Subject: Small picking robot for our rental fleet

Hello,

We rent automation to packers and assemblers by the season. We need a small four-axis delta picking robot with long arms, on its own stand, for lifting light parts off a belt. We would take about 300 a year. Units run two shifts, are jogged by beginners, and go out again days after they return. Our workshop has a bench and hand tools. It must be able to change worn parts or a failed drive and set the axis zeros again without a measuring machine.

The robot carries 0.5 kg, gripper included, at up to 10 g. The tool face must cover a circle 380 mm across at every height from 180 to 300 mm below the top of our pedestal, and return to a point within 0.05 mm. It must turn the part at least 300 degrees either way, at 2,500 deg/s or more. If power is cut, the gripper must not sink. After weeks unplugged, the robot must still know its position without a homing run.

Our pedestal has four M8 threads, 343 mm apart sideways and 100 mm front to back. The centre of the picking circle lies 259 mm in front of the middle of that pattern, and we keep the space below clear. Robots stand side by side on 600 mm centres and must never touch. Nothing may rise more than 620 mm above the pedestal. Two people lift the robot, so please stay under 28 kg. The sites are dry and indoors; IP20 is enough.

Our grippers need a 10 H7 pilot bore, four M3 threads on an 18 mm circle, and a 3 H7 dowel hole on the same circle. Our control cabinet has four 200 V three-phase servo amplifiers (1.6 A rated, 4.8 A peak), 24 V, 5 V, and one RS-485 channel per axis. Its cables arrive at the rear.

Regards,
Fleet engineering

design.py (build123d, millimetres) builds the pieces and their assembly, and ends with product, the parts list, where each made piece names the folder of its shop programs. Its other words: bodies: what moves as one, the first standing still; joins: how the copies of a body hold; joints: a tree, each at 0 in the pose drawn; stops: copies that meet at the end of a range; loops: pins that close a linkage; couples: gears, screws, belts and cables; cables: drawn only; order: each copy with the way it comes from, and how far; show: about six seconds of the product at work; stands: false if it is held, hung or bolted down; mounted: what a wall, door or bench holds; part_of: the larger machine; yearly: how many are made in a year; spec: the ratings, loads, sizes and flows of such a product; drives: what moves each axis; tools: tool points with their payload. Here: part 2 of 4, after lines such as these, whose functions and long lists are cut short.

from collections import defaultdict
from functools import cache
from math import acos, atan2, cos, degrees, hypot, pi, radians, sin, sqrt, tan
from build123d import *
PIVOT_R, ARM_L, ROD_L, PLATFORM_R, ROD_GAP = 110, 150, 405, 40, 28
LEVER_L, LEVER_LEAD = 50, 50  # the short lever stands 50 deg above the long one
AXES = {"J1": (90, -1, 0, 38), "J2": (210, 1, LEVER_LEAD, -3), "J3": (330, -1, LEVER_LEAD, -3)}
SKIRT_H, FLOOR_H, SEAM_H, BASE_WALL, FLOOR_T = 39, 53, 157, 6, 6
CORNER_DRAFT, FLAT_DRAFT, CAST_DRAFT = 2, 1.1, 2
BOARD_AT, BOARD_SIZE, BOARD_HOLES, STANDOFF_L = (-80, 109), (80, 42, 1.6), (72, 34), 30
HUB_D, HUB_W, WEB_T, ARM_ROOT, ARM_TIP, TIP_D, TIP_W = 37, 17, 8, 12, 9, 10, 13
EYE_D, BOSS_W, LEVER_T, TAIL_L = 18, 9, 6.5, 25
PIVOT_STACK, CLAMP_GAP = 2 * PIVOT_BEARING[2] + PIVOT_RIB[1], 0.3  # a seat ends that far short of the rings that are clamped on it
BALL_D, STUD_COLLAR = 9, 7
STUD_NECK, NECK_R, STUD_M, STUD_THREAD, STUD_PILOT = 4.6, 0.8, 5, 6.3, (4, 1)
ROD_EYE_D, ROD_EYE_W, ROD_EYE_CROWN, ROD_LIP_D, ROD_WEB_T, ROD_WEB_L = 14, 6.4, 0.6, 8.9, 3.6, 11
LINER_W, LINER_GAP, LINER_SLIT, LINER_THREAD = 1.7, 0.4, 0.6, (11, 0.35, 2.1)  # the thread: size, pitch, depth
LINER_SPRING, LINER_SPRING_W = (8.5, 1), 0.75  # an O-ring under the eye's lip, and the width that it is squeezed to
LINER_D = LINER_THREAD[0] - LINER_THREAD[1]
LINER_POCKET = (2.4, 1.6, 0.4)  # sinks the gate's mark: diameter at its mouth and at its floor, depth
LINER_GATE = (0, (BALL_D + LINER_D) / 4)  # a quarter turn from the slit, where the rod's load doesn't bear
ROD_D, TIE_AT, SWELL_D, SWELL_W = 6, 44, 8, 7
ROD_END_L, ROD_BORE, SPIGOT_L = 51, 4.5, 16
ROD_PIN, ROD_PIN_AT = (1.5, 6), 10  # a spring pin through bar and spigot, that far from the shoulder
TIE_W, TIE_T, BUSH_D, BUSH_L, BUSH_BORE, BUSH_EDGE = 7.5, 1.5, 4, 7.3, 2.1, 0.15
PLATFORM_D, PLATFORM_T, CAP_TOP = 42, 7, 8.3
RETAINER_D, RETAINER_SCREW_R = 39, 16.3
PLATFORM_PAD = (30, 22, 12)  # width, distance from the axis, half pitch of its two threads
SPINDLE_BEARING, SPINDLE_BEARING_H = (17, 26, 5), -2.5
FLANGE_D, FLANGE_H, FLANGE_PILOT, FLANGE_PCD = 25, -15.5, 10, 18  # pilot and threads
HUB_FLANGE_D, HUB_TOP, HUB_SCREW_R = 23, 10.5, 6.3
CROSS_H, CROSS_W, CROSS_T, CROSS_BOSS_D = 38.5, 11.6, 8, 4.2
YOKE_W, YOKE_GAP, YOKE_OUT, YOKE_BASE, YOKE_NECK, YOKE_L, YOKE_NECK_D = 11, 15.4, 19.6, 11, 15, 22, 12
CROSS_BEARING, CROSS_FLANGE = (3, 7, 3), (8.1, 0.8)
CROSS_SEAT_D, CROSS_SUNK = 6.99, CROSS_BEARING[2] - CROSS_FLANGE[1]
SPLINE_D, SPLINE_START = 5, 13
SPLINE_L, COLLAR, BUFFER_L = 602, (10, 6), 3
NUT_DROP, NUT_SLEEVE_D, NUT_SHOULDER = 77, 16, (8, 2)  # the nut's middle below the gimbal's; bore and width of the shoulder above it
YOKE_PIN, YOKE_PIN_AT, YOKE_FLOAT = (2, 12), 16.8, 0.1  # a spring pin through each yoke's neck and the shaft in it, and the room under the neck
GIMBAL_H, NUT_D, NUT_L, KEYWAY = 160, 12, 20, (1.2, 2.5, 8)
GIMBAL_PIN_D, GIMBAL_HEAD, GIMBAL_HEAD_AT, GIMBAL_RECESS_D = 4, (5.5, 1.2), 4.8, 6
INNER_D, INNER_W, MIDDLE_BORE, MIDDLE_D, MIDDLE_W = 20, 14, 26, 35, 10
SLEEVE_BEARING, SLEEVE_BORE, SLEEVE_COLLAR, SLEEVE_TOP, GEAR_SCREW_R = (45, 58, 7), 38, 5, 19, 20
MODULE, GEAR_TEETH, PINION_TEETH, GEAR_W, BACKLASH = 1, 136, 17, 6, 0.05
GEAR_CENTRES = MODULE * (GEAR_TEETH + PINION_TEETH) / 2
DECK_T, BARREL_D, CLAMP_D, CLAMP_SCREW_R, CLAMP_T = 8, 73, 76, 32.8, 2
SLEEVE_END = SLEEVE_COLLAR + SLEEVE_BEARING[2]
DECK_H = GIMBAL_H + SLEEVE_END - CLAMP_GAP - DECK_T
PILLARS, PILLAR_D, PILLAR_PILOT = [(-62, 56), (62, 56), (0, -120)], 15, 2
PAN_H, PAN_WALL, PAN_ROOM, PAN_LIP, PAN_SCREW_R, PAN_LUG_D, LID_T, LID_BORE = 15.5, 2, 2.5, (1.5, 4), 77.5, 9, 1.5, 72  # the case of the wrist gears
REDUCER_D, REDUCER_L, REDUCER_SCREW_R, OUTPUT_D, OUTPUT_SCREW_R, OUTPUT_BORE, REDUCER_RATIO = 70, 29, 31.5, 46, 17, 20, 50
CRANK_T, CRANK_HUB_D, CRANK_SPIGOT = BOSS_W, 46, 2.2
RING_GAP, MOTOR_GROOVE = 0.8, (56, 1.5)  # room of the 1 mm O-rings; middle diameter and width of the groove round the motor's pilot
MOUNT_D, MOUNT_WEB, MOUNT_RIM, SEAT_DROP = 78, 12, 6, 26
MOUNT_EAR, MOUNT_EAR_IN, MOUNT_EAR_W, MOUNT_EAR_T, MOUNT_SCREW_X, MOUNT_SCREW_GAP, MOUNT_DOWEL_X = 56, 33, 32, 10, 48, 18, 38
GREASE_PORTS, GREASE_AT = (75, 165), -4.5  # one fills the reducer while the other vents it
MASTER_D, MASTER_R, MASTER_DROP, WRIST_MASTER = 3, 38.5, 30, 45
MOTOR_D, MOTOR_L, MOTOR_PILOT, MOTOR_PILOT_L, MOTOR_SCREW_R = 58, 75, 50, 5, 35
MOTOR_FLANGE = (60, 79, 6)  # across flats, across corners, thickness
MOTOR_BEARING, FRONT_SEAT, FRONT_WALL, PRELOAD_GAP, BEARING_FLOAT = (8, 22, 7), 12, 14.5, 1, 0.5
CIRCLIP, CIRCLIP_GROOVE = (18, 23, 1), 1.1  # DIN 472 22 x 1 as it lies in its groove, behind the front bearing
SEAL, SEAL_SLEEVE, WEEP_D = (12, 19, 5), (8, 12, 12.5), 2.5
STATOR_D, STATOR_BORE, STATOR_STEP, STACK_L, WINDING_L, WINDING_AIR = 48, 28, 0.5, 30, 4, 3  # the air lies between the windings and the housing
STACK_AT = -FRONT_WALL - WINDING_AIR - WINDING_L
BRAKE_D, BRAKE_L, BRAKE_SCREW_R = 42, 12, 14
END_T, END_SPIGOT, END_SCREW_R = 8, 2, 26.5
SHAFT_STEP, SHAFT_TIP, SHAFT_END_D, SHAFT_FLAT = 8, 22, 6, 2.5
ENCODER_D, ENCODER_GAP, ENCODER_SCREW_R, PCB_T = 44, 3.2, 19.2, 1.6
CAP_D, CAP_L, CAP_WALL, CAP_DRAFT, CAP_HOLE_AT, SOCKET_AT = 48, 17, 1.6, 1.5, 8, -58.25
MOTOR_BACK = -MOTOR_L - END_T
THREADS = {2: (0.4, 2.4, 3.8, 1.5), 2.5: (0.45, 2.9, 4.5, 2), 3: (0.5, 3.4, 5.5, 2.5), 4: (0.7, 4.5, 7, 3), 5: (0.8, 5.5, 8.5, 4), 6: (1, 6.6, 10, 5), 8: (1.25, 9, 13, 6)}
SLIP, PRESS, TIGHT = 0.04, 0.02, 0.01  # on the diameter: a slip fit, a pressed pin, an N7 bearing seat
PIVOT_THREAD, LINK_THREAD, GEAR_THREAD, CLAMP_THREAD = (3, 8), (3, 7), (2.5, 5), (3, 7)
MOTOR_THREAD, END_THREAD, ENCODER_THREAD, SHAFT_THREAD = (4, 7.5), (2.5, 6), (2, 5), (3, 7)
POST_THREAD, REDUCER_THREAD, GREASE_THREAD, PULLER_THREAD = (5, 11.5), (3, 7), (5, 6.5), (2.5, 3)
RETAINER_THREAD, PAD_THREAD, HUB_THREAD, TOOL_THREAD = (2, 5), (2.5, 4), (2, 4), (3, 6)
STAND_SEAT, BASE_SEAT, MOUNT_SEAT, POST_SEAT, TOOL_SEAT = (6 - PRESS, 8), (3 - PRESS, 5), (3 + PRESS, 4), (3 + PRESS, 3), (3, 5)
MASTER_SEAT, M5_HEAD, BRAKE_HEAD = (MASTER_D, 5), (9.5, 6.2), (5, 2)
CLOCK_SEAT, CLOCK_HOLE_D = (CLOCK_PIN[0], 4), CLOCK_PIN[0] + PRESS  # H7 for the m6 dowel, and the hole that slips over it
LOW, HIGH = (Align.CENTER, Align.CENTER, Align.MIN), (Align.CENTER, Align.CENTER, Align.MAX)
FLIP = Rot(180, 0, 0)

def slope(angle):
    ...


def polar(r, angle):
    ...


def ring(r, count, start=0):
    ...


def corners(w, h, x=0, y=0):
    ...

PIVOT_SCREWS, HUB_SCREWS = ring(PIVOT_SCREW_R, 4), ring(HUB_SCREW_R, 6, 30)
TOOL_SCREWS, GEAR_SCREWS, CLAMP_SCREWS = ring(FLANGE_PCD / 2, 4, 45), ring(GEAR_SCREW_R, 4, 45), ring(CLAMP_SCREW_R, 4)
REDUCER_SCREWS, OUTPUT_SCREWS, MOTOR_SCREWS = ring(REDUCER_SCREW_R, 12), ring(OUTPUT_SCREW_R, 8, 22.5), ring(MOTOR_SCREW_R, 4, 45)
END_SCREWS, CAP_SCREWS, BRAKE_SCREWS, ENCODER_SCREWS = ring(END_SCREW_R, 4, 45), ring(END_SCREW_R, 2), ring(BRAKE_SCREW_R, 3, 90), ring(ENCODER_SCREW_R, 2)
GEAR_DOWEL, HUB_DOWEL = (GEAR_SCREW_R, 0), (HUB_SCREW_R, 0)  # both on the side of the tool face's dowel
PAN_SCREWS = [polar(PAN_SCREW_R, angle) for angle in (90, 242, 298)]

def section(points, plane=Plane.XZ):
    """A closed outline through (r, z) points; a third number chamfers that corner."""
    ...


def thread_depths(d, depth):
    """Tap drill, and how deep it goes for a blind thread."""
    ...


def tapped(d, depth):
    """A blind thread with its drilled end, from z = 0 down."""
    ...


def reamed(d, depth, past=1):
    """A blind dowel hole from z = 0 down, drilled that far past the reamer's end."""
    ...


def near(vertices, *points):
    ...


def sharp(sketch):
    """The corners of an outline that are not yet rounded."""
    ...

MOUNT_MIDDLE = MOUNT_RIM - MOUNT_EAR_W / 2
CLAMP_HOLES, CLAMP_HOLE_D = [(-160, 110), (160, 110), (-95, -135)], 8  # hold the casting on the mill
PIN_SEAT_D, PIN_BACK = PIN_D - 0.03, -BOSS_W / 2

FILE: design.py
@cache
def make_crank():
    with BuildPart() as crank:
        with BuildSketch():
            Circle(CRANK_HUB_D / 2)
            with Locations((LEVER_L, 0)):
                Circle(EYE_D / 2)
            lean = degrees(acos((CRANK_HUB_D - EYE_D) / 2 / LEVER_L))
            Polygon(polar(CRANK_HUB_D / 2, -lean), Vector(LEVER_L, 0) + polar(EYE_D / 2, -lean), Vector(LEVER_L, 0) + polar(EYE_D / 2, lean), polar(CRANK_HUB_D / 2, lean), align=None)
        extrude(amount=CRANK_T)
        Cylinder((OUTPUT_BORE - SLIP) / 2, CRANK_SPIGOT, align=HIGH)
        chamfer(crank.faces().sort_by(Axis.Z)[0].edges(), 0.3)
        with Locations(Pos(LEVER_L, 0) * FLIP):
            CounterSinkHole(PIN_SEAT_D / 2, PIN_SEAT_D / 2 + 0.3, counter_sink_angle=90)
        with Locations((MASTER_R, 0, CRANK_T)):
            Hole(MASTER_D / 2)
        with Locations(*[(x, y, CRANK_T) for x, y in OUTPUT_SCREWS]):
            CounterBoreHole(THREADS[5][1] / 2, M5_HEAD[0] / 2, M5_HEAD[1])
    return crank.part


MOUNT_HOLES = [Pos(x, -SEAT_DROP, z) * Rot(90, 0, 0) for x, z in corners(2 * MOUNT_SCREW_X, MOUNT_SCREW_GAP, 0, MOUNT_MIDDLE)]
MOUNT_PINS = [Pos(s * MOUNT_DOWEL_X, -SEAT_DROP, MOUNT_MIDDLE) * Rot(90, 0, 0) for s in (-1, 1)]
MOUNT_PORTS = [Rot(0, 0, angle) * Pos(MOUNT_D / 2, 0, GREASE_AT) * Rot(0, 90, 0) for angle in GREASE_PORTS]
MOUNT_MASTERS = [(*polar(MASTER_R, angle), MOUNT_RIM) for angle in (-MASTER_DROP, 180 + MASTER_DROP)]  # one for each hand of drive


def drive_mount_plan():
    with BuildSketch() as plan:
        Circle(MOUNT_D / 2)
        with Locations((0, -SEAT_DROP)):
            Rectangle(2 * MOUNT_EAR, MOUNT_EAR_T, align=(Align.CENTER, Align.MIN))
        fillet(near(plan.vertices(), *[(s * 36, MOUNT_EAR_T - SEAT_DROP) for s in (-1, 1)], *[(s * 29, -SEAT_DROP) for s in (-1, 1)]), 4.5)
    return plan.sketch


@cache
def make_drive_mount():
    """Holds a reducer on z = 0 and its motor behind, which draws out with the wave generator; the ears stand on -y."""
    with BuildPart() as mount:
        extrude(Pos(0, 0, -MOUNT_WEB) * drive_mount_plan(), MOUNT_WEB + MOUNT_RIM)
        with Locations(*[(s * (MOUNT_EAR + MOUNT_EAR_IN) / 2, MOUNT_EAR_T / 2 - SEAT_DROP, -MOUNT_WEB) for s in (-1, 1)]):
            Box(MOUNT_EAR - MOUNT_EAR_IN, MOUNT_EAR_T, MOUNT_EAR_W - MOUNT_RIM - MOUNT_WEB, align=HIGH)
        revolve(section([(0, -MOUNT_WEB), (MOTOR_PILOT / 2 + 0.5, -MOUNT_WEB), (MOTOR_PILOT / 2, 0.5 - MOUNT_WEB), (MOTOR_PILOT / 2, 0), (REDUCER_D / 2, 0),
                         (REDUCER_D / 2, MOUNT_RIM - 0.5), (REDUCER_D / 2 + 0.5, MOUNT_RIM), (0, MOUNT_RIM)]), Axis.Z, mode=Mode.SUBTRACT)
        with Locations(*[Pos(x, y, -MOUNT_WEB) * FLIP for x, y in MOTOR_SCREWS]):
            add(tapped(*MOTOR_THREAD), mode=Mode.SUBTRACT)
        with Locations(*REDUCER_SCREWS):
            add(tapped(*REDUCER_THREAD), mode=Mode.SUBTRACT)
        with Locations(*MOUNT_PORTS):
            add(tapped(*GREASE_THREAD), mode=Mode.SUBTRACT)
            Cylinder(thread_depths(*GREASE_THREAD)[0] / 2, MOUNT_D / 2, align=HIGH, mode=Mode.SUBTRACT)
        with Locations(*MOUNT_MASTERS):
            add(reamed(*MASTER_SEAT), mode=Mode.SUBTRACT)
        with Locations(*MOUNT_HOLES):
            Cylinder(THREADS[6][1] / 2, MOUNT_EAR_T, align=HIGH, mode=Mode.SUBTRACT)
        with Locations(*MOUNT_PINS):
            add(reamed(*MOUNT_SEAT, 0), mode=Mode.SUBTRACT)
    return mount.part


# Strain wave reducer, size 20, flat type, with its own crossed roller bearing and lip seal
@cache
def make_reducer_case():
    r = (REDUCER_D - SLIP) / 2
    with BuildPart() as case:
        revolve(section([(25.6, 0), (27.3, 0), (27.3, RING_GAP), (28.7, RING_GAP), (28.7, 0), (r, 0, 0.5), (r, REDUCER_L, 0.5), (OUTPUT_D / 2 + 0.1, REDUCER_L), (OUTPUT_D / 2 + 0.1, 25), (25.6, 25)]), Axis.Z)
        with Locations(*[(x, y, REDUCER_L) for x, y in REDUCER_SCREWS]):
            CounterBoreHole(THREADS[3][1] / 2, 2.9, 5)
    return case.part


@cache
def make_reducer_output():
    top = REDUCER_L + 1
    with BuildPart() as output:
        revolve(section([(25, 3), (25.5, 3), (25.5, 24.9), (OUTPUT_D / 2, 24.9), (OUTPUT_D / 2, top), (OUTPUT_BORE / 2, top), (OUTPUT_BORE / 2, top - CRANK_SPIGOT - RING_GAP), (3.5, top - CRANK_SPIGOT - RING_GAP), (3.5, 20), (25, 20)]), Axis.Z)
        with Locations(*[(x, y, top) for x, y in OUTPUT_SCREWS]):
            Cylinder(2.5, 8, align=HIGH, mode=Mode.SUBTRACT)
    return output.part


def d_section(d, flat):
    with BuildSketch() as sketch:
        Circle(d / 2)
        with Locations((flat, 0)):
            Rectangle(d, d, align=(Align.MIN, Align.CENTER), mode=Mode.SUBTRACT)
    return sketch.sketch


@cache
def make_wave_generator():
    length = SHAFT_TIP - SHAFT_STEP
    with BuildPart() as cam:
        revolve(section([(1.7, 0), (6, 0), (6, 10.4), (21.5, 10.4), (21.5, 8), (24.9, 8), (24.9, 14), (21.5, 14), (21.5, 11.6), (6, 11.6), (6, length + 2), (1.7, length + 2)]), Axis.Z)
        extrude(d_section(SHAFT_END_D, SHAFT_FLAT + SLIP / 2), length, mode=Mode.SUBTRACT)
    return cam.part


# Servo motor: flange face on z = 0, shaft toward +z
MOTOR_SEAT_R, FRONT_SHOULDER, CIRCLIP_AT = (MOTOR_BEARING[1] - TIGHT) / 2, MOTOR_BEARING[2] - FRONT_SEAT, -FRONT_SEAT - CIRCLIP[2]
MOTOR_HOUSING = [(SEAL[1] / 2, MOTOR_PILOT_L, 0.3), ((MOTOR_PILOT - SLIP) / 2, MOTOR_PILOT_L, 0.5), ((MOTOR_PILOT - SLIP) / 2, 0), (MOTOR_FLANGE[1] / 2, 0), (MOTOR_FLANGE[1] / 2, -MOTOR_FLANGE[2]),
                 (MOTOR_D / 2, -MOTOR_FLANGE[2]), (MOTOR_D / 2, -MOTOR_L), (STATOR_D / 2, -MOTOR_L, 0.4), (STATOR_D / 2, STACK_AT), (STATOR_D / 2 - STATOR_STEP, STACK_AT), (STATOR_D / 2 - STATOR_STEP, -FRONT_WALL),
                 (MOTOR_SEAT_R, -FRONT_WALL, 0.4), (MOTOR_SEAT_R, FRONT_SHOULDER), (8, FRONT_SHOULDER), (8, 0), (SEAL[1] / 2, 0)]
WEEP_HOLE = Pos(0, -MOTOR_FLANGE[0] / 2, -WEEP_D) * Rot(90, 0, 0)  # what passes the seal drains here, ahead of the bearing and the brake
SOCKET_FRAME = Plane((0, MOTOR_D / 2 - 1.2, SOCKET_AT), x_dir=(1, 0, 0), z_dir=(0, 1, 0))


@cache
def make_motor_housing():
    with BuildPart() as housing:
        revolve(section(MOTOR_HOUSING), Axis.Z)
        with Locations((0, 0, CIRCLIP_AT)):
            Cylinder(CIRCLIP[1] / 2, CIRCLIP_GROOVE, align=LOW, mode=Mode.SUBTRACT)
        Box(MOTOR_FLANGE[0], MOTOR_FLANGE[0], 2 * MOTOR_L, mode=Mode.INTERSECT)
        with BuildSketch():
            Circle((MOTOR_GROOVE[0] + MOTOR_GROOVE[1]) / 2)
            Circle((MOTOR_GROOVE[0] - MOTOR_GROOVE[1]) / 2, mode=Mode.SUBTRACT)
        extrude(amount=-RING_GAP, mode=Mode.SUBTRACT)
        with Locations(*MOTOR_SCREWS):
            Cylinder(THREADS[4][1] / 2, MOTOR_FLANGE[2], align=HIGH, mode=Mode.SUBTRACT)
        with Locations(WEEP_HOLE):
            Cylinder(WEEP_D / 2, MOTOR_FLANGE[0] / 2, align=HIGH, mode=Mode.SUBTRACT)
        with Locations(*[Pos(x, y, -MOTOR_L) * FLIP for x, y in END_SCREWS]):
            add(tapped(*END_THREAD), mode=Mode.SUBTRACT)
        with Locations(SOCKET_FRAME):
            Cylinder(8, 3, align=LOW, mode=Mode.SUBTRACT)
            Cylinder(6, 6, align=HIGH, mode=Mode.SUBTRACT)  # M12 x 1 for the power socket
    return housing.part


END_FACE = -MOTOR_L + END_SPIGOT
ENCODER_AT = MOTOR_BACK - ENCODER_GAP
REAR_SHOULDER = END_FACE - BEARING_FLOAT  # the rear bearing lies that far behind the brake, so that its washer can push it
END_SEAT = REAR_SHOULDER - MOTOR_BEARING[2] - PRELOAD_GAP
END_SHIELD = [(MOTOR_BEARING[1] / 2, END_FACE, 0.4), ((STATOR_D - SLIP) / 2, END_FACE, 0.4), ((STATOR_D - SLIP) / 2, -MOTOR_L), (MOTOR_D / 2, -MOTOR_L), (MOTOR_D / 2, MOTOR_BACK, 0.3),
              (ENCODER_D / 2, MOTOR_BACK), (ENCODER_D / 2, ENCODER_AT, 0.3), (17, ENCODER_AT), (17, MOTOR_BACK), (8, MOTOR_BACK), (8, END_SEAT), (MOTOR_BEARING[1] / 2, END_SEAT)]


@cache
def make_end_shield():
    with BuildPart() as shield:
        revolve(section(END_SHIELD), Axis.Z)
        with Locations(*[Pos(x, y, MOTOR_BACK) * FLIP for x, y in END_SCREWS]):
            Cylinder(THREADS[2.5][1] / 2, END_T, align=HIGH, mode=Mode.SUBTRACT)
        with Locations(*[Pos(x, y, MOTOR_BACK) * FLIP for x, y in BRAKE_SCREWS]):
            CounterBoreHole(THREADS[2.5][1] / 2, BRAKE_HEAD[0] / 2, BRAKE_HEAD[1], END_T + END_SPIGOT)
        with Locations(*[Pos(x, y, MOTOR_BACK) * FLIP for x, y in CAP_SCREWS]):
            add(tapped(*ENCODER_THREAD), mode=Mode.SUBTRACT)
        with Locations(*[Pos(x, y, ENCODER_AT) * FLIP for x, y in ENCODER_SCREWS]):
            add(tapped(*ENCODER_THREAD), mode=Mode.SUBTRACT)
    return shield.part


SHAFT_BACK, BRAKE_FLAT, MAGNET = MOTOR_BACK - 1, 4.5, (6, 2.5)
ROTOR_SHAFT = [(0, SHAFT_TIP), (SHAFT_END_D / 2 - 0.01, SHAFT_TIP, 0.3), (SHAFT_END_D / 2 - 0.01, SHAFT_STEP), (4, SHAFT_STEP, 0.3), (4, -FRONT_SEAT), (5.5, -FRONT_SEAT), (5.5, -FRONT_WALL - 2), (7, -FRONT_WALL - 2), (7, STACK_AT),
               (5.98, STACK_AT), (5.98, END_FACE + BRAKE_L, 0.3), (4.98, END_FACE + BRAKE_L), (4.98, REAR_SHOULDER, 0.2), (4, REAR_SHOULDER), (4, SHAFT_BACK, 0.3), (0, SHAFT_BACK)]


@cache
def make_rotor_shaft():
    with BuildPart() as shaft:
        revolve(section(ROTOR_SHAFT), Axis.Z)
        with Locations((SHAFT_FLAT, 0, SHAFT_STEP)):
            Box(2, 8, SHAFT_TIP - SHAFT_STEP, align=(Align.MIN, Align.CENTER, Align.MIN), mode=Mode.SUBTRACT)
        with Locations((BRAKE_FLAT, 0, REAR_SHOULDER)):
            Box(2, 8, BRAKE_L + BEARING_FLOAT, align=(Align.MIN, Align.CENTER, Align.MIN), mode=Mode.SUBTRACT)
        with Locations((0, 0, SHAFT_TIP)):
            add(tapped(*SHAFT_THREAD), mode=Mode.SUBTRACT)
        with Locations((0, 0, SHAFT_BACK)):
            Cylinder((MAGNET[0] + 0.05) / 2, MAGNET[1], align=LOW, mode=Mode.SUBTRACT)
    return shaft.part


@cache
def make_stator():
    top, low, r, bore = STACK_AT, STACK_AT - STACK_L, (STATOR_D - SLIP) / 2, STATOR_BORE / 2
    coil = STATOR_D / 2 - STATOR_STEP - WINDING_AIR
    with BuildPart() as stator:
        revolve(section([(bore, top), (bore + 1, top), (bore + 1, top + WINDING_L, 1.5), (coil, top + WINDING_L, 1.5), (coil, top), (r, top), (r, low),
                         (coil, low), (coil, low - WINDING_L, 1.5), (bore + 1, low - WINDING_L, 1.5), (bore + 1, low), (bore, low)]), Axis.Z)
    return stator.part


@cache
def tube(bore, outside, length, edge=0, mouth=0):
    """A plain ring standing on z = 0, chamfered outside and inside."""
    cut, lead_in = [(size,) if size else () for size in (edge, mouth)]
    with BuildPart() as piece:
        revolve(section([(bore / 2, 0, *lead_in), (outside / 2, 0, *cut), (outside / 2, length, *cut), (bore / 2, length, *lead_in)]), Axis.Z)
    return piece.part


@cache
def make_brake():
    with BuildPart() as brake:
        revolve(section([(7.2, 0), (BRAKE_D / 2, 0, 0.5), (BRAKE_D / 2, BRAKE_L, 0.5), (7.2, BRAKE_L)]), Axis.Z)
        with Locations(*BRAKE_SCREWS):
            Cylinder(1.25, 6, align=LOW, mode=Mode.SUBTRACT)
    return brake.part


@cache
def make_brake_hub():
    with BuildPart() as hub:
        Cylinder(7, BRAKE_L - 1, align=LOW)
        extrude(d_section(10, BRAKE_FLAT + SLIP / 2), BRAKE_L, mode=Mode.SUBTRACT)
    return hub.part


@cache
def make_encoder_board():
    with BuildPart() as board:
        with BuildSketch():
            Circle(ENCODER_D / 2 - 0.3)
            with Locations(*ENCODER_SCREWS):
                Circle(1.1, mode=Mode.SUBTRACT)
        extrude(amount=PCB_T)
    return board.part


CAP_EAR_T, GROMMET_D, CAP_SLOT, CAP_SLOT_DRAFT = 2, 6, 4.5, 5


@cache
def cap_room():
    with BuildPart() as room:
        Cone(CAP_D / 2 - CAP_WALL, CAP_D / 2 - CAP_WALL - (CAP_L - CAP_WALL) * slope(CAP_DRAFT), CAP_L - CAP_WALL, align=LOW)
        fillet(room.faces().sort_by(Axis.Z)[-1].edges(), 0.8)
    return room.part


@cache
def cap_body():
    with BuildPart() as cap:
        with BuildSketch():
            Circle(CAP_D / 2 - 0.5)
            SlotCenterToCenter(2 * END_SCREW_R, 5.6)
        extrude(amount=CAP_EAR_T)
        Cone(CAP_D / 2, CAP_D / 2 - CAP_L * slope(CAP_DRAFT), CAP_L, align=LOW)
        fillet(cap.faces().sort_by(Axis.Z)[-1].edges(), 2.4)
    return cap.part


CAP_HOLE = Plane((0, -CAP_D / 2, CAP_HOLE_AT), x_dir=(1, 0, 0), z_dir=(0, -1, 0))


@cache
def cap_notch():
    """Open and widening to the rim, so that the cap goes on over a lead that is already plugged in."""
    x, y = polar(CAP_SLOT / 2, CAP_SLOT_DRAFT)
    mouth = x + (y + CAP_HOLE_AT) * slope(CAP_SLOT_DRAFT)
    with BuildPart() as notch:
        with BuildSketch(CAP_HOLE):
            with BuildLine():
                ThreePointArc((x, y), (0, CAP_SLOT / 2), (-x, y))
                Polyline((-x, y), (-mouth, -CAP_HOLE_AT), (mouth, -CAP_HOLE_AT), (x, y))
            make_face()
        extrude(amount=3, both=True)
    return notch.part


@cache
def cap_moulding():
    with BuildPart() as cap:
        add(cap_body())
        add([cap_room(), cap_notch()], mode=Mode.SUBTRACT)
        with Locations(*CAP_SCREWS):
            Cylinder(THREADS[2][1] / 2, CAP_EAR_T, align=LOW, mode=Mode.SUBTRACT)
    return cap.part


@cache
def make_encoder_cap():
    with BuildPart() as cap:
        add(cap_moulding())
        with Locations(CAP_HOLE):
            Cylinder(GROMMET_D / 2, 6, mode=Mode.SUBTRACT)
    return cap.part


@cache
def make_grommet():
    with BuildPart() as grommet:
        revolve(section([(2.1, 1.2), (4.3, 1.2, 0.4), (4.3, -0.1), (3, -0.1), (3, -2.3), (4, -2.3), (3.4, -3.3), (2.1, -3.3)]), Axis.Z)
    return grommet.part


@cache
def make_lead_grommet():
    r = CLAMP_HOLE_D / 2
    with BuildPart() as grommet:
        revolve(section([(2.5, -1.5), (r + 1, -1.5, 0.4), (r + 1, 0), (r, 0), (r, FLOOR_T), (r + 0.8, FLOOR_T), (r, FLOOR_T + 1.5), (2.5, FLOOR_T + 1.5)]), Axis.Z)
    return grommet.part


@cache
def make_motor_socket():
    with BuildPart() as socket:
        revolve(section([(0, -4), (6, -4), (6, 0), (7.5, 0), (7.5, 3), (6, 3), (6, 11), (4, 11), (4, 4), (0, 4)]), Axis.Z)
        with Locations((0, 3.6, 4)):
            Box(1.5, 1.2, 7, align=LOW)  # its key
    return socket.part


PLUG_H, PLUG_L = 22, 20


@cache
def make_motor_plug():
    with BuildPart() as plug:
        revolve(section([(6, 4), (7.5, 4, 0.5), (7.5, 15), (6, 15), (6, PLUG_H + 6, 2), (0, PLUG_H + 6), (0, 11), (6, 11)]), Axis.Z)
        with Locations(Pos(0, 0, PLUG_H) * Rot(0, 90, 0)):
            Cone(5.5, 4, PLUG_L, align=LOW)
    return plug.part


# Rods
STUD_SEAT, STUD_FACE, STUD_KEY, STUD_RELIEF = (TIP_W - ROD_GAP) / 2, 3.8, (4, 2.8), (3.8, 1.1)
STUD_END, KEY_HOLE_H = STUD_SEAT - STUD_THREAD, 0.5
STUD_SHANK = [(2.55, -5.3), (STUD_COLLAR / 2, STUD_SEAT + 0.8), (STUD_COLLAR / 2, STUD_SEAT), (STUD_RELIEF[0] / 2, STUD_SEAT), (STUD_RELIEF[0] / 2, STUD_SEAT - STUD_RELIEF[1]), (STUD_M / 2, STUD_SEAT - STUD_RELIEF[1]),
              (STUD_M / 2, STUD_END + STUD_PILOT[1] + 0.3), (STUD_PILOT[0] / 2, STUD_END + STUD_PILOT[1] - 0.2), (STUD_PILOT[0] / 2, STUD_END + 0.3), (STUD_PILOT[0] / 2 - 0.3, STUD_END), (0, STUD_END)]


def neck_fillet(r):
    """Where the neck's fillet leaves a ball of that radius, its waist, and where it runs into the cone."""
    centre = Vector(STUD_NECK / 2 + NECK_R, -sqrt((r + NECK_R) ** 2 - (STUD_NECK / 2 + NECK_R) ** 2))
    return [(p.X, p.Y) for p in (centre * (r / (r + NECK_R)), centre + polar(NECK_R, 180), centre + polar(NECK_R, 193))]


@cache
def make_ball_stud():
    """The ball's centre on the origin, the M5 thread and its plain pilot toward -z."""
    rim, neck = (sqrt(BALL_D ** 2 / 4 - STUD_FACE ** 2), STUD_FACE), neck_fillet(BALL_D / 2)
    with BuildPart() as stud:
        with BuildSketch(Plane.XZ):
            with BuildLine():
                ThreePointArc(rim, (BALL_D / 2, 0), neck[0])
                ThreePointArc(*neck)
                Polyline(neck[-1], *STUD_SHANK, (0, STUD_FACE), rim)
            make_face()
        revolve(axis=Axis.Z)
        with BuildSketch(Plane.XY.offset(STUD_FACE)):
            RegularPolygon(STUD_KEY[0] / 2, 6, major_radius=False)
        extrude(amount=-STUD_KEY[1], mode=Mode.SUBTRACT)
        revolve(section([(0, STUD_FACE), (STUD_KEY[0] / 2, STUD_FACE), (STUD_KEY[0] / 2, KEY_HOLE_H), (0, KEY_HOLE_H - 0.3 * STUD_KEY[0])]), Axis.Z, mode=Mode.SUBTRACT)
    return stud.part

@cache
def liner_pocket():
    mouth, floor, depth = LINER_POCKET
    with BuildPart() as pocket:
        with Locations((*LINER_GATE, LINER_GAP / 2)):
            Cone(mouth / 2, floor / 2, depth, align=LOW)
    return pocket.part


@cache
def make_ball_liner():
    """Half of a greased socket. It is slit, so that the O-ring behind the pair wedges both between ball and eye, and follows their wear."""
    with BuildPart() as liner:
        with Locations((0, 0, LINER_GAP / 2)):
            Cylinder(LINER_D / 2, LINER_W - LINER_GAP / 2, align=LOW)
        add(liner_pocket(), mode=Mode.SUBTRACT)
        Sphere(BALL_D / 2, mode=Mode.SUBTRACT)
        Box(LINER_D, LINER_SLIT, ROD_EYE_W, align=(Align.MIN, Align.CENTER, Align.CENTER), mode=Mode.SUBTRACT)
    return liner.part


LIP_AT, RING_END, RING_SLOT = LINER_W + LINER_SPRING_W, 3, (1.5, 0.5)
LINER_RING = [(ROD_LIP_D / 2, LINER_W), (LINER_THREAD[0] / 2, LINER_W), (LINER_THREAD[0] / 2, RING_END), (LINER_THREAD[0] / 2 - 0.5, RING_END)]


@cache
def make_liner_ring():
    """Closes the joint for good, on the bench: screwed in with a thread locker until the O-ring presses with 50 N and the ball turns with 0.1 N m. A worn rod is changed whole."""
    with BuildPart() as piece:
        revolve(section(LINER_RING), Axis.Z)
        with Locations((0, 0, RING_END)):
            Box(RING_SLOT[0], ROD_EYE_D, RING_SLOT[1], align=HIGH, mode=Mode.SUBTRACT)
    return piece.part


SPIGOT_D = ROD_BORE - 0.1


@cache
def rod_end_casting(stock=0):
    """The eye's axis along z, the shank along x."""
    r, swell, spigot, eye, half = ROD_D / 2, SWELL_D / 2, SPIGOT_D / 2 + stock, ROD_EYE_D / 2, ROD_EYE_W / 2
    with BuildPart() as end:
        revolve(section([(ROD_WEB_L - 2.5, 0), (ROD_WEB_L - 2.5, ROD_WEB_T / 2 - 0.2), (ROD_WEB_L, r), (TIE_AT - 7, r), (TIE_AT - 3.5, swell), (TIE_AT + 3.5, swell), (ROD_END_L + stock, r), (ROD_END_L + stock, spigot),
                         (ROD_END_L + SPIGOT_L, spigot, 0.4), (ROD_END_L + SPIGOT_L, 0)], Plane.XY), Axis.X)
        with Locations((TIE_AT, 0)):
            with GridLocations(0, SWELL_W + 2, 1, 2):
                Box(16, 2, 10, mode=Mode.SUBTRACT)
        with BuildSketch():  # the flat web that flares from the shank into the eye
            Polygon((3, 1 - eye), (ROD_WEB_L + 0.5, 0.8 - r), (ROD_WEB_L + 0.5, r - 0.8), (3, eye - 1), align=None)
        extrude(amount=ROD_WEB_T / 2, both=True)
        with BuildSketch(Plane.XZ):
            with BuildLine():
                ThreePointArc((eye - ROD_EYE_CROWN, half), (eye, 0), (eye - ROD_EYE_CROWN, -half))
                Polyline((eye - ROD_EYE_CROWN, -half), (0, -half), (0, half), (eye - ROD_EYE_CROWN, half))
            make_face()
        revolve(axis=Axis.Z)
    return end.part


@cache
def make_rod_end():
    """Its lip and the liner ring are both narrower than the ball."""
    half, (size, _, depth) = ROD_EYE_W / 2, LINER_THREAD
    with BuildPart() as end:
        add(rod_end_casting())
        revolve(section([(0, half), (ROD_LIP_D / 2, half), (ROD_LIP_D / 2, LIP_AT), (LINER_D / 2, LIP_AT), (LINER_D / 2, depth - half), (size / 2, depth - half), (size / 2, -half), (0, -half)]), Axis.Z, mode=Mode.SUBTRACT)
        for d, x in ((BUSH_D, TIE_AT), (ROD_PIN[0], ROD_END_L + ROD_PIN_AT)):
            with Locations(Pos(x, 0) * Rot(90, 0, 0)):
                Cylinder(d / 2, SWELL_D, mode=Mode.SUBTRACT)
    return end.part


BAR_L, ROD_HOLE_L = ROD_L - 2 * ROD_END_L, SPIGOT_L + 0.5
ROD_PINS = [Pos(0, 0, z) * Rot(0, 90, 0) for z in (ROD_PIN_AT, BAR_L - ROD_PIN_AT)]


@cache
def make_rod():
    """A solid bar, for the highest buckling load that its diameter gives. The rod ends butt on its faces; each is bonded in and pinned, which also lines up the eyes."""
    end = [(0, ROD_HOLE_L + 0.3 * ROD_BORE), (ROD_BORE / 2, ROD_HOLE_L), (ROD_BORE / 2, 0), (ROD_D / 2, 0)]
    with BuildPart() as rod:
        revolve(section(end + [(x, BAR_L - z) for x, z in end[::-1]]), Axis.Z)
        with Locations(*ROD_PINS):
            Cylinder(ROD_PIN[0] / 2, ROD_D + 1, mode=Mode.SUBTRACT)
    return rod.part


@cache
def make_tie_plate():
    with BuildPart() as plate:
        with BuildSketch():
            SlotCenterToCenter(ROD_GAP, TIE_W)
            with GridLocations(ROD_GAP, 0, 2, 1):
                Circle(1.1, mode=Mode.SUBTRACT)
        extrude(amount=TIE_T)
    return plate.part


def make_tie_bush():
    return tube(BUSH_BORE, BUSH_D - SLIP, BUSH_L, BUSH_EDGE)


# Platform and wrist
BEARINGS = [AXES[axis][0] for axis in AXES]
SPINDLE_TOP = SPINDLE_BEARING_H + 2 * SPINDLE_BEARING[2]
RETAINER_SEAT, SPINDLE_END = SPINDLE_BEARING_H + CLAMP_GAP, SPINDLE_TOP - CLAMP_GAP  # retainer and hub clamp the matched pair of bearings
STUD_HOLES = [Rot(0, 0, a) * Pos(PLATFORM_R, 0) * Rot(90, 0, 0) for a in BEARINGS]
PAD_HOLES = [Plane((s * PLATFORM_PAD[2], -PLATFORM_PAD[1], 0), x_dir=(1, 0, 0), z_dir=(0, -1, 0)).location for s in (-1, 1)]


def platform_plan():
    with BuildSketch() as plan:
        Circle(PLATFORM_D / 2)
        with Locations((0, -PLATFORM_PAD[1])):
            Rectangle(PLATFORM_PAD[0], 12, align=(Align.CENTER, Align.MIN))
        for angle in BEARINGS:
            Rectangle(PLATFORM_R + 4, TIP_W, align=(Align.MIN, Align.CENTER), rotation=angle)
        fillet([v for v in plan.vertices() if abs(hypot(v.X, v.Y) - PLATFORM_D / 2) < 0.6 and v.Y > -10], 3.5)
        fillet(near(plan.vertices(), *[(s * PLATFORM_PAD[0] / 2, -16) for s in (-1, 1)]), 2.6)
    return plan.sketch


@cache
def make_platform():
    with BuildPart() as platform:
        extrude(platform_plan(), PLATFORM_T / 2, both=True)
        chamfer([e for e in platform.edges().filter_by(Plane.XY) if hypot(e.center().X, e.center().Y) > PLATFORM_R + 3], 1.5)
        r, low = (SPINDLE_BEARING[1] - TIGHT) / 2, -PLATFORM_T / 2
        revolve(section([(0, 0), (PLATFORM_D / 2, 0), (PLATFORM_D / 2, CAP_TOP, 0.4), (0, CAP_TOP)]), Axis.Z)
        revolve(section([(0, low), (RETAINER_D / 2 + 0.2, low), (RETAINER_D / 2 + 0.2, RETAINER_SEAT), (r, RETAINER_SEAT, 0.3), (r, SPINDLE_TOP), (r - 1.2, SPINDLE_TOP), (r - 1.2, CAP_TOP), (0, CAP_TOP)]),
                Axis.Z, mode=Mode.SUBTRACT)
        with Locations(*[Pos(*polar(RETAINER_SCREW_R, a), RETAINER_SEAT) * FLIP for a in BEARINGS]):
            add(tapped(*RETAINER_THREAD), mode=Mode.SUBTRACT)
        with Locations(*STUD_HOLES):
            Cylinder(STUD_M / 2, TIP_W, mode=Mode.SUBTRACT)  # M5 for both ball studs
        with Locations(*PAD_HOLES):
            add(tapped(*PAD_THREAD), mode=Mode.SUBTRACT)
    return platform.part


@cache
def make_bearing_retainer():
    with BuildPart() as plate:
        with BuildSketch():
            Circle(RETAINER_D / 2)
            Circle(SPINDLE_BEARING[1] / 2 - 1.5, mode=Mode.SUBTRACT)
            with Locations(*[polar(RETAINER_SCREW_R, a) for a in BEARINGS]):
                Circle(THREADS[2][1] / 2, mode=Mode.SUBTRACT)
        extrude(amount=PLATFORM_T / 2 + SPINDLE_BEARING_H)
    return plate.part


FLANGE_TOP = -PLATFORM_T / 2 - 0.6
SPINDLE = [(0, FLANGE_H + 3), (FLANGE_PILOT / 2, FLANGE_H + 3), (FLANGE_PILOT / 2, FLANGE_H, 0.3), (FLANGE_D / 2 - 0.2, FLANGE_H, 0.4), (FLANGE_D / 2 - 0.2, FLANGE_TOP), (9.7, FLANGE_TOP), (9.7, SPINDLE_BEARING_H),
           (SPINDLE_BEARING[0] / 2, SPINDLE_BEARING_H), (SPINDLE_BEARING[0] / 2, SPINDLE_END, 0.3), (3.5, SPINDLE_END, 0.2), (3.5, -6), (0, -6)]


@cache
def make_flange_spindle():
    with BuildPart() as spindle:
        revolve(section(SPINDLE), Axis.Z)
        with Locations(*[(x, y, SPINDLE_END) for x, y in HUB_SCREWS]):
            add(tapped(*HUB_THREAD), mode=Mode.SUBTRACT)
        with Locations((*HUB_DOWEL, SPINDLE_END)):
            add(reamed(*CLOCK_SEAT), mode=Mode.SUBTRACT)
        with Locations(*[Pos(x, y, FLANGE_H) * FLIP for x, y in TOOL_SCREWS]):
            add(tapped(*TOOL_THREAD), mode=Mode.SUBTRACT)  # tool face: 10 H7 pilot, 4 M3 on 18, 3 H7 dowel
        with Locations(Pos(FLANGE_PCD / 2, 0, FLANGE_H) * FLIP):
            add(reamed(*TOOL_SEAT), mode=Mode.SUBTRACT)
    return spindle.part


STUB_FLAT, HUB_SHOULDER = SPLINE_D / 2 - 0.5, CROSS_H - YOKE_L - YOKE_FLOAT
SPINDLE_HUB = [(0, SPINDLE_TOP - 2), (3.5 - SLIP / 2, SPINDLE_TOP - 2, 0.3), (3.5 - SLIP / 2, SPINDLE_TOP), (9.7, SPINDLE_TOP), (9.7, CAP_TOP + 0.3), (HUB_FLANGE_D / 2, CAP_TOP + 0.3), (HUB_FLANGE_D / 2, HUB_TOP, 1),
               (4, HUB_TOP), (4, HUB_SHOULDER), ((SPLINE_D - SLIP) / 2, HUB_SHOULDER), ((SPLINE_D - SLIP) / 2, CROSS_H - SPLINE_START - 0.5, 0.3), (0, CROSS_H - SPLINE_START - 0.5)]


@cache
def make_spindle_hub():
    with BuildPart() as hub:
        revolve(section(SPINDLE_HUB), Axis.Z)
        with Locations(*[(x, y, HUB_TOP) for x, y in HUB_SCREWS]):
            Cylinder(THREADS[2][1] / 2, HUB_TOP - SPINDLE_TOP, align=HIGH, mode=Mode.SUBTRACT)
        with Locations((*HUB_DOWEL, HUB_TOP)):
            Cylinder(CLOCK_HOLE_D / 2, HUB_TOP - SPINDLE_TOP, align=HIGH, mode=Mode.SUBTRACT)
        with Locations((-STUB_FLAT, 0, CROSS_H - YOKE_L + 1)):
            Box(2, 8, 10, align=(Align.MAX, Align.CENTER, Align.MIN), mode=Mode.SUBTRACT)
        with Locations((0, 0, CROSS_H - YOKE_PIN_AT)):
            Cylinder(YOKE_PIN[0] / 2, SPLINE_D, rotation=(90, 0, 0), mode=Mode.SUBTRACT)
    return hub.part


YOKE_BAR_D, YOKE_SCREW_AT, YOKE_FLATS = 22.5, 18.6, YOKE_NECK + 0.2
YOKE_BLANK = [(0, -YOKE_W / 2), (YOKE_BAR_D / 2, -YOKE_W / 2), (YOKE_BAR_D / 2, YOKE_NECK, 3.5), (YOKE_NECK_D / 2, YOKE_NECK), (YOKE_NECK_D / 2, YOKE_L, 0.4),
              (SPLINE_D / 2, YOKE_L), (SPLINE_D / 2, SPLINE_START), (SPLINE_D / 2 - 0.25, SPLINE_START), (SPLINE_D / 2 - 0.25, YOKE_BASE - 1), (0, YOKE_BASE - 1)]


@cache
def make_yoke():
    """The cross on the origin, its pins along y, the neck toward +z."""
    with BuildPart() as yoke:
        revolve(section(YOKE_BLANK), Axis.Z)
        with BuildSketch(Plane.XZ):
            Circle(YOKE_W / 2)
            Rectangle(YOKE_W, YOKE_FLATS, align=(Align.CENTER, Align.MIN))
            with Locations((0, YOKE_FLATS)):
                Rectangle(YOKE_BAR_D, YOKE_L - YOKE_FLATS, align=(Align.CENTER, Align.MIN))
        extrude(amount=YOKE_OUT / 2, both=True, mode=Mode.INTERSECT)
        with BuildSketch(Plane.YZ):
            with Locations((0, YOKE_BASE)):
                RectangleRounded(YOKE_GAP, 30, 2, align=(Align.CENTER, Align.MAX))
        extrude(amount=YOKE_W, both=True, mode=Mode.SUBTRACT)
        Cylinder(CROSS_SEAT_D / 2, YOKE_OUT, rotation=(90, 0, 0), mode=Mode.SUBTRACT)
        with Locations(Pos(0, 0, YOKE_SCREW_AT) * Rot(90, 0, 0)):
            Cylinder(1.5, YOKE_NECK_D, align=LOW, mode=Mode.SUBTRACT)
        with Locations((0, 0, YOKE_PIN_AT)):  # the pin carries the torque; the set screw takes up the play
            Cylinder(YOKE_PIN[0] / 2, YOKE_NECK_D + 1, rotation=(0, 90, 0), mode=Mode.SUBTRACT)
    return yoke.part


CROSS_SPAN, CROSS_HOLE_D = YOKE_OUT - 2 * CROSS_SUNK, CROSS_BEARING[0] - PRESS


@cache
def make_cross():
    """Its bosses back the bearings' inner rings, so that the pins are pressed home past the balls."""
    with BuildPart() as cross:
        Box(CROSS_W, CROSS_W, CROSS_T)
        for d, mode in ((CROSS_BOSS_D, Mode.ADD), (CROSS_HOLE_D, Mode.SUBTRACT)):
            for turn in ((90, 0, 0), (0, 90, 0)):
                Cylinder(d / 2, CROSS_SPAN, rotation=turn, mode=mode)
    return cross.part


PIN_HEAD_AT = YOKE_OUT / 2 + CROSS_FLANGE[1]
CROSS_PIN = [(0, 1.8), (CROSS_BEARING[0] / 2, 1.8, 0.3), (CROSS_BEARING[0] / 2, PIN_HEAD_AT), (2.1, PIN_HEAD_AT), (2.1, PIN_HEAD_AT + 0.6, 0.2), (0, PIN_HEAD_AT + 0.6)]
# A bearing's face lies on z = 0. The head stops in its ring with the shoulder 0.05 short of that face, and the end is bonded into the bearing.
GIMBAL_PIN = [(0, -CROSS_BEARING[2]), ((CROSS_BEARING[0] - PRESS) / 2, -CROSS_BEARING[2], 0.2), ((CROSS_BEARING[0] - PRESS) / 2, 0.05), ((GIMBAL_PIN_D + PRESS) / 2, 0.05, 0.1), ((GIMBAL_PIN_D + PRESS) / 2, GIMBAL_HEAD_AT),
              (GIMBAL_HEAD[0] / 2, GIMBAL_HEAD_AT), (GIMBAL_HEAD[0] / 2, GIMBAL_HEAD_AT + GIMBAL_HEAD[1], 0.2), (0, GIMBAL_HEAD_AT + GIMBAL_HEAD[1])]
MIDDLE_HEADS = [Rot(s * 90, 0, 0) * Pos(0, 0, INNER_D / 2 + CROSS_FLANGE[1] + GIMBAL_HEAD_AT) for s in (-1, 1)]
OUTER_HEADS = [Rot(0, s * 90, 0) * Pos(0, 0, MIDDLE_D / 2 + CROSS_FLANGE[1] + GIMBAL_HEAD_AT) for s in (-1, 1)]


@cache
def make_cross_pin():
    with BuildPart() as pin:
        revolve(section(CROSS_PIN), Axis.Z)
    return pin.part


@cache
def make_gimbal_pin():
    with BuildPart() as pin:
        revolve(section(GIMBAL_PIN), Axis.Z)
        with Locations((0, 0, GIMBAL_PIN[-1][1])):
            add(tapped(*PULLER_THREAD), mode=Mode.SUBTRACT)
    return pin.part


def spline_section(d):
    """The shaft's section with its two ball tracks."""
    with BuildSketch() as sketch:
        Circle(d / 2)
        with Locations(*ring(SPLINE_D / 2 + 0.4, 2)):
            Circle(0.8 + (SPLINE_D - d) / 2, mode=Mode.SUBTRACT)
    return sketch.sketch


@cache
def make_spline_shaft():
    with BuildPart() as shaft:
        extrude(spline_section(SPLINE_D - 0.01), SPLINE_L)
        with Locations((0, -STUB_FLAT, 1)):
            Box(6, 2, 8, align=(Align.CENTER, Align.MAX, Align.MIN), mode=Mode.SUBTRACT)
        with Locations((0, -STUB_FLAT, SPLINE_L - COLLAR[1] / 2)):  # the collar's screw sits in this notch
            Box(6, 2, 3.2, align=(Align.CENTER, Align.MAX, Align.CENTER), mode=Mode.SUBTRACT)
        with Locations((0, 0, YOKE_PIN_AT - SPLINE_START)):
            Cylinder(YOKE_PIN[0] / 2, SPLINE_D, rotation=(0, 90, 0), mode=Mode.SUBTRACT)
    return shaft.part


@cache
def make_spline_nut():
    with BuildPart() as nut:
        Cylinder(NUT_D / 2, NUT_L)
        chamfer(nut.edges().filter_by(GeomType.CIRCLE), 0.4)
        extrude(spline_section(SPLINE_D + 0.05), NUT_L, both=True, mode=Mode.SUBTRACT)
        with Locations((NUT_D / 2 - KEYWAY[0], 0)):
            Box(*KEYWAY, align=(Align.MIN, Align.CENTER, Align.CENTER), mode=Mode.SUBTRACT)
    return nut.part


@cache
def make_nut_key():
    with BuildPart() as key:
        Box(KEYWAY[1], *KEYWAY[1:], align=(Align.MIN, Align.CENTER, Align.CENTER))
    return key.part


@cache
def make_stop_collar():
    with BuildPart() as collar:
        add(tube(SPLINE_D, *COLLAR, 0.3))
        with Locations(Pos(0, 0, COLLAR[1] / 2) * Rot(90, 0, 0)):
            Cylinder(1.5, 6, align=LOW, mode=Mode.SUBTRACT)
    return collar.part


NUT_LOW, NUT_TOP = -NUT_DROP - NUT_L / 2, -NUT_DROP + NUT_L / 2
COLLAR_SEAT = NUT_TOP + NUT_SHOULDER[1]
INNER_RING = [((NUT_D + SLIP) / 2, NUT_LOW, 0.3), (NUT_SLEEVE_D / 2, NUT_LOW, 0.5), (NUT_SLEEVE_D / 2, -INNER_W / 2), (INNER_D / 2, -INNER_W / 2, 1), (INNER_D / 2, INNER_W / 2, 1), (NUT_D / 2, INNER_W / 2, 1),
              (NUT_D / 2, COLLAR_SEAT), (NUT_SHOULDER[0] / 2, COLLAR_SEAT), (NUT_SHOULDER[0] / 2, NUT_TOP), ((NUT_D + SLIP) / 2, NUT_TOP)]
KEY_WINDOW = Plane((NUT_SLEEVE_D / 2, 0, -NUT_DROP), x_dir=(0, 0, 1), z_dir=(1, 0, 0))
MIDDLE_RING = [(MIDDLE_BORE / 2, -MIDDLE_W / 2, 1), (MIDDLE_D / 2, -MIDDLE_W / 2, 0.5), (MIDDLE_D / 2, MIDDLE_W / 2, 0.5), (MIDDLE_BORE / 2, MIDDLE_W / 2, 1)]


@cache
def make_inner_ring():
    """Runs on as a sleeve, with the nut in its lower end; the key is bonded in through a window."""
    with BuildPart() as piece:
        revolve(section(INNER_RING), Axis.Z)
        Cylinder(CROSS_SEAT_D / 2, INNER_D + 1, rotation=(90, 0, 0), mode=Mode.SUBTRACT)
        with BuildSketch(KEY_WINDOW):
            SlotCenterToCenter(KEYWAY[2], KEYWAY[1])
        extrude(amount=-NUT_SLEEVE_D / 4, mode=Mode.SUBTRACT)
    return piece.part


@cache
def make_middle_ring():
    with BuildPart() as piece:
        revolve(section(MIDDLE_RING), Axis.Z)
        Cylinder(CROSS_SEAT_D / 2, MIDDLE_D + 1, rotation=(0, 90, 0), mode=Mode.SUBTRACT)
        Cylinder(GIMBAL_PIN_D / 2, MIDDLE_D, rotation=(90, 0, 0), mode=Mode.SUBTRACT)
        with Locations(*MIDDLE_HEADS):
            Cylinder(GIMBAL_RECESS_D / 2, 3, align=LOW, mode=Mode.SUBTRACT)
    return piece.part


GIMBAL_SPACER = (SLEEVE_BEARING[1] - 4, SLEEVE_BEARING[1] - 0.1, 2 * SLEEVE_COLLAR)
OUTER_RING = [(SLEEVE_BORE / 2, -SLEEVE_END, 0.5), (SLEEVE_BEARING[0] / 2, -SLEEVE_END, 0.5), (SLEEVE_BEARING[0] / 2, -SLEEVE_COLLAR), (24.4, -SLEEVE_COLLAR), (24.4, SLEEVE_COLLAR), (SLEEVE_BEARING[0] / 2, SLEEVE_COLLAR),
              (SLEEVE_BEARING[0] / 2, SLEEVE_TOP, 0.5), (17.5, SLEEVE_TOP, 0.3), (17.5, 10), (SLEEVE_BORE / 2, 10)]


@cache
def make_outer_ring():
    with BuildPart() as piece:
        revolve(section(OUTER_RING), Axis.Z)
        Cylinder(GIMBAL_PIN_D / 2, 60, rotation=(0, 90, 0), mode=Mode.SUBTRACT)
        with Locations(*OUTER_HEADS):
            Cylinder(GIMBAL_RECESS_D / 2, 3, align=LOW, mode=Mode.SUBTRACT)
        with Locations(*[(x, y, SLEEVE_TOP) for x, y in GEAR_SCREWS]):
            add(tapped(*GEAR_THREAD), mode=Mode.SUBTRACT)
        with Locations((*GEAR_DOWEL, SLEEVE_TOP)):
            add(reamed(*CLOCK_SEAT), mode=Mode.SUBTRACT)
    return piece.part


def make_gimbal_spacer():
    """Lies between the outer rings, ground to the width of the collar between the inner rings, so that the matched pair has its preload."""
    return tube(*GIMBAL_SPACER)


def gear_outline(teeth):
    """Involute spur teeth of 20 degrees, one of them on +x."""
    pitch, angle = MODULE * teeth / 2, radians(20)
    base, tip, root = pitch * cos(angle), pitch + MODULE, pitch - 1.25 * MODULE
    involute = lambda a: tan(a) - a
    half = lambda r: degrees((pi * MODULE / 2 - BACKLASH) / (2 * pitch) + involute(angle) - involute(acos(min(base / r, 1))))
    start, step, edges = max(base, root), 360 / teeth, []
    for at in [step * k for k in range(teeth)]:
        rising, falling = [[polar(r, at + s * half(r)) for r in (start, pitch, tip)] for s in (-1, 1)]
        gap = [falling[0], polar(root, at + half(root)), polar(root, at + step - half(root)), polar(start, at + step - half(start))]
        edges += [Edge.make_three_point_arc(*rising), Edge.make_line(rising[-1], falling[-1]), Edge.make_three_point_arc(*falling[::-1])]
        edges += [Edge.make_line(a, b) for a, b in zip(gap, gap[1:]) if a != b]
    return Face(Wire(edges))


GEAR_R, PINION_R = MODULE * (GEAR_TEETH / 2 + 1), MODULE * (PINION_TEETH / 2 + 1)
GEAR_BLANK = [(17.5, 0), ((SLEEVE_BEARING[0] + SLIP) / 2, 0), ((SLEEVE_BEARING[0] + SLIP) / 2, -2, 0.3), (GEAR_R, -2), (GEAR_R, GEAR_W - 2), (GEAR_R - 7, GEAR_W - 2), (GEAR_R - 9, 2), (17.5, 2)]
GEAR_HOLES = (50, 10, 18)  # radius, count, diameter
MASTER_AT = polar(CLAMP_SCREW_R, WRIST_MASTER)


@cache
def make_wrist_gear():
    with BuildPart() as gear:
        extrude(Pos(0, 0, -2) * gear_outline(GEAR_TEETH), GEAR_W, dir=(0, 0, 1))
        revolve(section([(0, -2), (GEAR_BLANK[2][0] + 0.3, -2), (GEAR_BLANK[2][0], -1.7), *GEAR_BLANK[1::-1], *GEAR_BLANK[:4:-1], (0, GEAR_W - 2)]), Axis.Z, mode=Mode.SUBTRACT)
        with Locations(*GEAR_SCREWS):
            Cylinder(THREADS[2.5][1] / 2, 10, mode=Mode.SUBTRACT)
        with Locations(*ring(*GEAR_HOLES[:2])):
            Cylinder(GEAR_HOLES[2] / 2, 10, mode=Mode.SUBTRACT)
        with Locations(MASTER_AT):
            Cylinder(MASTER_D / 2, 10, mode=Mode.SUBTRACT)
        with Locations(GEAR_DOWEL):
            Cylinder(CLOCK_HOLE_D / 2, 10, mode=Mode.SUBTRACT)
    return gear.part


PINION_L, PINION_W, PINION_HUB_D = 12, 7, 14
PINION_SCREW = Pos(PINION_HUB_D / 2, 0, 2.7) * Rot(0, 90, 0)
PINION_BLANK = [(SHAFT_END_D / 2, 0, 0.3), (PINION_HUB_D / 2, 0, 0.3), (PINION_HUB_D / 2, PINION_L - PINION_W), (PINION_R, PINION_L - PINION_W), (PINION_R, PINION_L), (SHAFT_END_D / 2, PINION_L, 0.3)]


@cache
def make_wrist_pinion():
    with BuildPart() as pinion:
        extrude(gear_outline(PINION_TEETH), PINION_L)
        revolve(section([(r + (r == PINION_R), z, *cut) for r, z, *cut in PINION_BLANK]), Axis.Z, mode=Mode.INTERSECT)
        with Locations(PINION_SCREW):
            Cylinder(1.5, PINION_HUB_D / 2, align=HIGH, mode=Mode.SUBTRACT)
    return pinion.part


BARREL_SEAT = GIMBAL_H - SLEEVE_END - DECK_H
BARREL_LOW, BARREL_BORE = BARREL_SEAT - 2, SLEEVE_BEARING[1] - 5
WRIST_MOTOR_SCREWS = [(x, y - GEAR_CENTRES) for x, y in MOTOR_SCREWS]


@cache
def deck_casting(stock=0):
    with BuildPart() as deck:
        with BuildSketch(Plane.XY.offset(-stock)) as plan:
            Circle(BARREL_D / 2 + 3)
            with Locations((0, -GEAR_CENTRES)):
                RectangleRounded(2 * PAN_SCREWS[-1][0] + 10, MOTOR_FLANGE[0] + 2, 6)
            Rectangle(44, GEAR_CENTRES, align=(Align.CENTER, Align.MAX))
            for (x, y), width in [(p, PILLAR_D + 7) for p in PILLARS] + [(PAN_SCREWS[0], 10)]:
                SlotCenterPoint((x / 2, y / 2), (x, y), width)
            fillet(sharp(plan.sketch), 4)
        extrude(amount=DECK_T + 2 * stock)
        with Locations((0, 0, BARREL_LOW)):
            Cone(BARREL_D / 2, BARREL_D / 2 - BARREL_LOW * slope(CAST_DRAFT), -BARREL_LOW, align=LOW)
    return deck.part


@cache
def make_wrist_housing():
    """Both bearings slide into its H7 bore, and the clamp ring holds them on its shoulder."""
    r = SLEEVE_BEARING[1] / 2
    with BuildPart() as deck:
        add(deck_casting())
        revolve(section([(0, BARREL_LOW), (BARREL_BORE / 2, BARREL_LOW), (BARREL_BORE / 2, BARREL_SEAT), (r, BARREL_SEAT), (r, DECK_T - 0.5), (r + 0.5, DECK_T), (0, DECK_T)]), Axis.Z, mode=Mode.SUBTRACT)
        for d, points in ((MOTOR_PILOT, [(0, -GEAR_CENTRES)]), (4, WRIST_MOTOR_SCREWS), (3, PAN_SCREWS)):
            with Locations(*points):
                Cylinder(d / 2, DECK_T, align=LOW, mode=Mode.SUBTRACT)
        with Locations(*[Pos(x, y) * FLIP for x, y in PILLARS]):
            CounterBoreHole(THREADS[5][1] / 2, PILLAR_D / 2, PILLAR_PILOT + 0.3)
        with Locations(*[(x, y, DECK_T) for x, y in CLAMP_SCREWS]):
            add(tapped(*CLAMP_THREAD), mode=Mode.SUBTRACT)
        with Locations((*MASTER_AT, DECK_T)):
            add(reamed(*MASTER_SEAT), mode=Mode.SUBTRACT)
    return deck.part


def gear_room(wall=0):
    """The plan of the room round both gears, grown by a wall."""
    with BuildSketch() as plan:
        Circle(GEAR_R + PAN_ROOM + wall)
        with Locations((0, -GEAR_CENTRES)):
            Circle(PINION_R + 2 * PAN_ROOM + wall)
        fillet(sharp(plan.sketch), 6 - wall)
    return plan.sketch


@cache
def gear_case_plan():
    with BuildSketch() as plan:
        add(gear_room(PAN_WALL))
        with Locations(*PAN_SCREWS):
            Circle(PAN_LUG_D / 2)
        fillet(sharp(plan.sketch), 3)
        with Locations(*PAN_SCREWS):
            Circle(THREADS[3][1] / 2, mode=Mode.SUBTRACT)
    return plan.sketch


@cache
def make_gear_pan():
    """Keeps the grease that the gears throw; a lip stands round each of its two openings."""
    with BuildPart() as pan:
        extrude(gear_case_plan(), PAN_H)
        extrude(Pos(0, 0, PAN_LIP[0]) * gear_room(), PAN_H, mode=Mode.SUBTRACT)
        for at, r in (((0, 0), CLAMP_D / 2 + 0.5), ((0, -GEAR_CENTRES), PINION_R + 1)):
            with Locations(at):
                Cylinder(r + PAN_LIP[0], PAN_LIP[1], align=LOW)
                Cylinder(r, PAN_LIP[1], align=LOW, mode=Mode.SUBTRACT)
    return pan.part


@cache
def make_gear_lid():
    with BuildPart() as lid:
        extrude(gear_case_plan(), LID_T)
        Cylinder(LID_BORE / 2, LID_T, align=LOW, mode=Mode.SUBTRACT)
    return lid.part


@cache
def make_clamp_ring():
    with BuildPart() as plate:
        with BuildSketch():
            Circle(CLAMP_D / 2)
            Circle(SLEEVE_BEARING[1] / 2 - 2, mode=Mode.SUBTRACT)
            with Locations(*CLAMP_SCREWS, MASTER_AT):
                Circle(THREADS[3][1] / 2, mode=Mode.SUBTRACT)
        extrude(amount=CLAMP_T)
    return plate.part


@cache
def make_junction_board():
    with BuildPart() as board:
        with BuildSketch():
            RectangleRounded(*BOARD_SIZE[:2], 3)
            with Locations(*corners(*BOARD_HOLES)):
                Circle(1.6, mode=Mode.SUBTRACT)
        extrude(amount=BOARD_SIZE[2])
    return board.part


# Standard and bought parts
@cache
def screw(kind, d, length):
    """ISO 4762 cap, ISO 7380 button or ISO 4026 set screw."""
    head, key = THREADS[d][2:]
    shank = [(0, -length), (d / 2, -length, 0.12 * d), (d / 2, 0)]
    top, key, socket = {"ISO4762": (d, key, 0.55 * d), "ISO7380": (0.55 * d, key - 0.5, 0.33 * d), "ISO4026": (0, d / 2, 0.39 * d)}[kind]
    crown = {"ISO4762": [(head / 2, 0), (head / 2, top, 0.1 * d)], "ISO7380": [(0.95 * d, 0), (0.95 * d, 0.08 * d), (0.8 * d, 0.3 * d), (0.42 * d, top)], "ISO4026": []}[kind]
    with BuildPart() as piece:
        revolve(section([*shank, *crown, (0, top)]), Axis.Z)
        with BuildSketch(Plane.XY.offset(top)):
            RegularPolygon(key / 2, 6, major_radius=False)
        extrude(amount=-socket, mode=Mode.SUBTRACT)
    return piece.part


@cache
def nut(d, across, height):
    with BuildPart() as piece:
        with BuildSketch():
            RegularPolygon(across / 2, 6, major_radius=False, rotation=30)
            Circle(d / 2, mode=Mode.SUBTRACT)
        extrude(amount=height)
    return piece.part


@cache
def pin(d, length, edge):
    with BuildPart() as piece:
        revolve(section([(0, 0), (d / 2, 0, edge), (d / 2, length, edge), (0, length)]), Axis.Z)
    return piece.part


@cache
def spring_pin(d, length):
    """ISO 8752, as it lies in its hole; free, it is 0.2 to 0.4 larger."""
    with BuildPart() as piece:
        add(tube(0.6 * d, d, length, 0.1 * d))
        Box(d, 0.1 * d, length, align=(Align.MIN, Align.CENTER, Align.MIN), mode=Mode.SUBTRACT)
    return piece.part


@cache
def make_circlip():
    bore, outside, thickness = CIRCLIP
    lugs = [polar(bore / 2 + 0.3, s * 22) for s in (-1, 1)]
    with BuildPart() as clip:
        with BuildSketch():
            Circle(outside / 2)
            Circle(bore / 2, mode=Mode.SUBTRACT)
            with Locations(*lugs):
                Circle(1.8)
                Circle(1, mode=Mode.SUBTRACT)
            Rectangle(outside, 3, align=(Align.MIN, Align.CENTER), mode=Mode.SUBTRACT)
        extrude(amount=thickness)
    return clip.part


@cache
def o_ring(bore, cord):
    with BuildPart() as piece:
        Torus((bore + cord) / 2, cord / 2)
    return piece.part
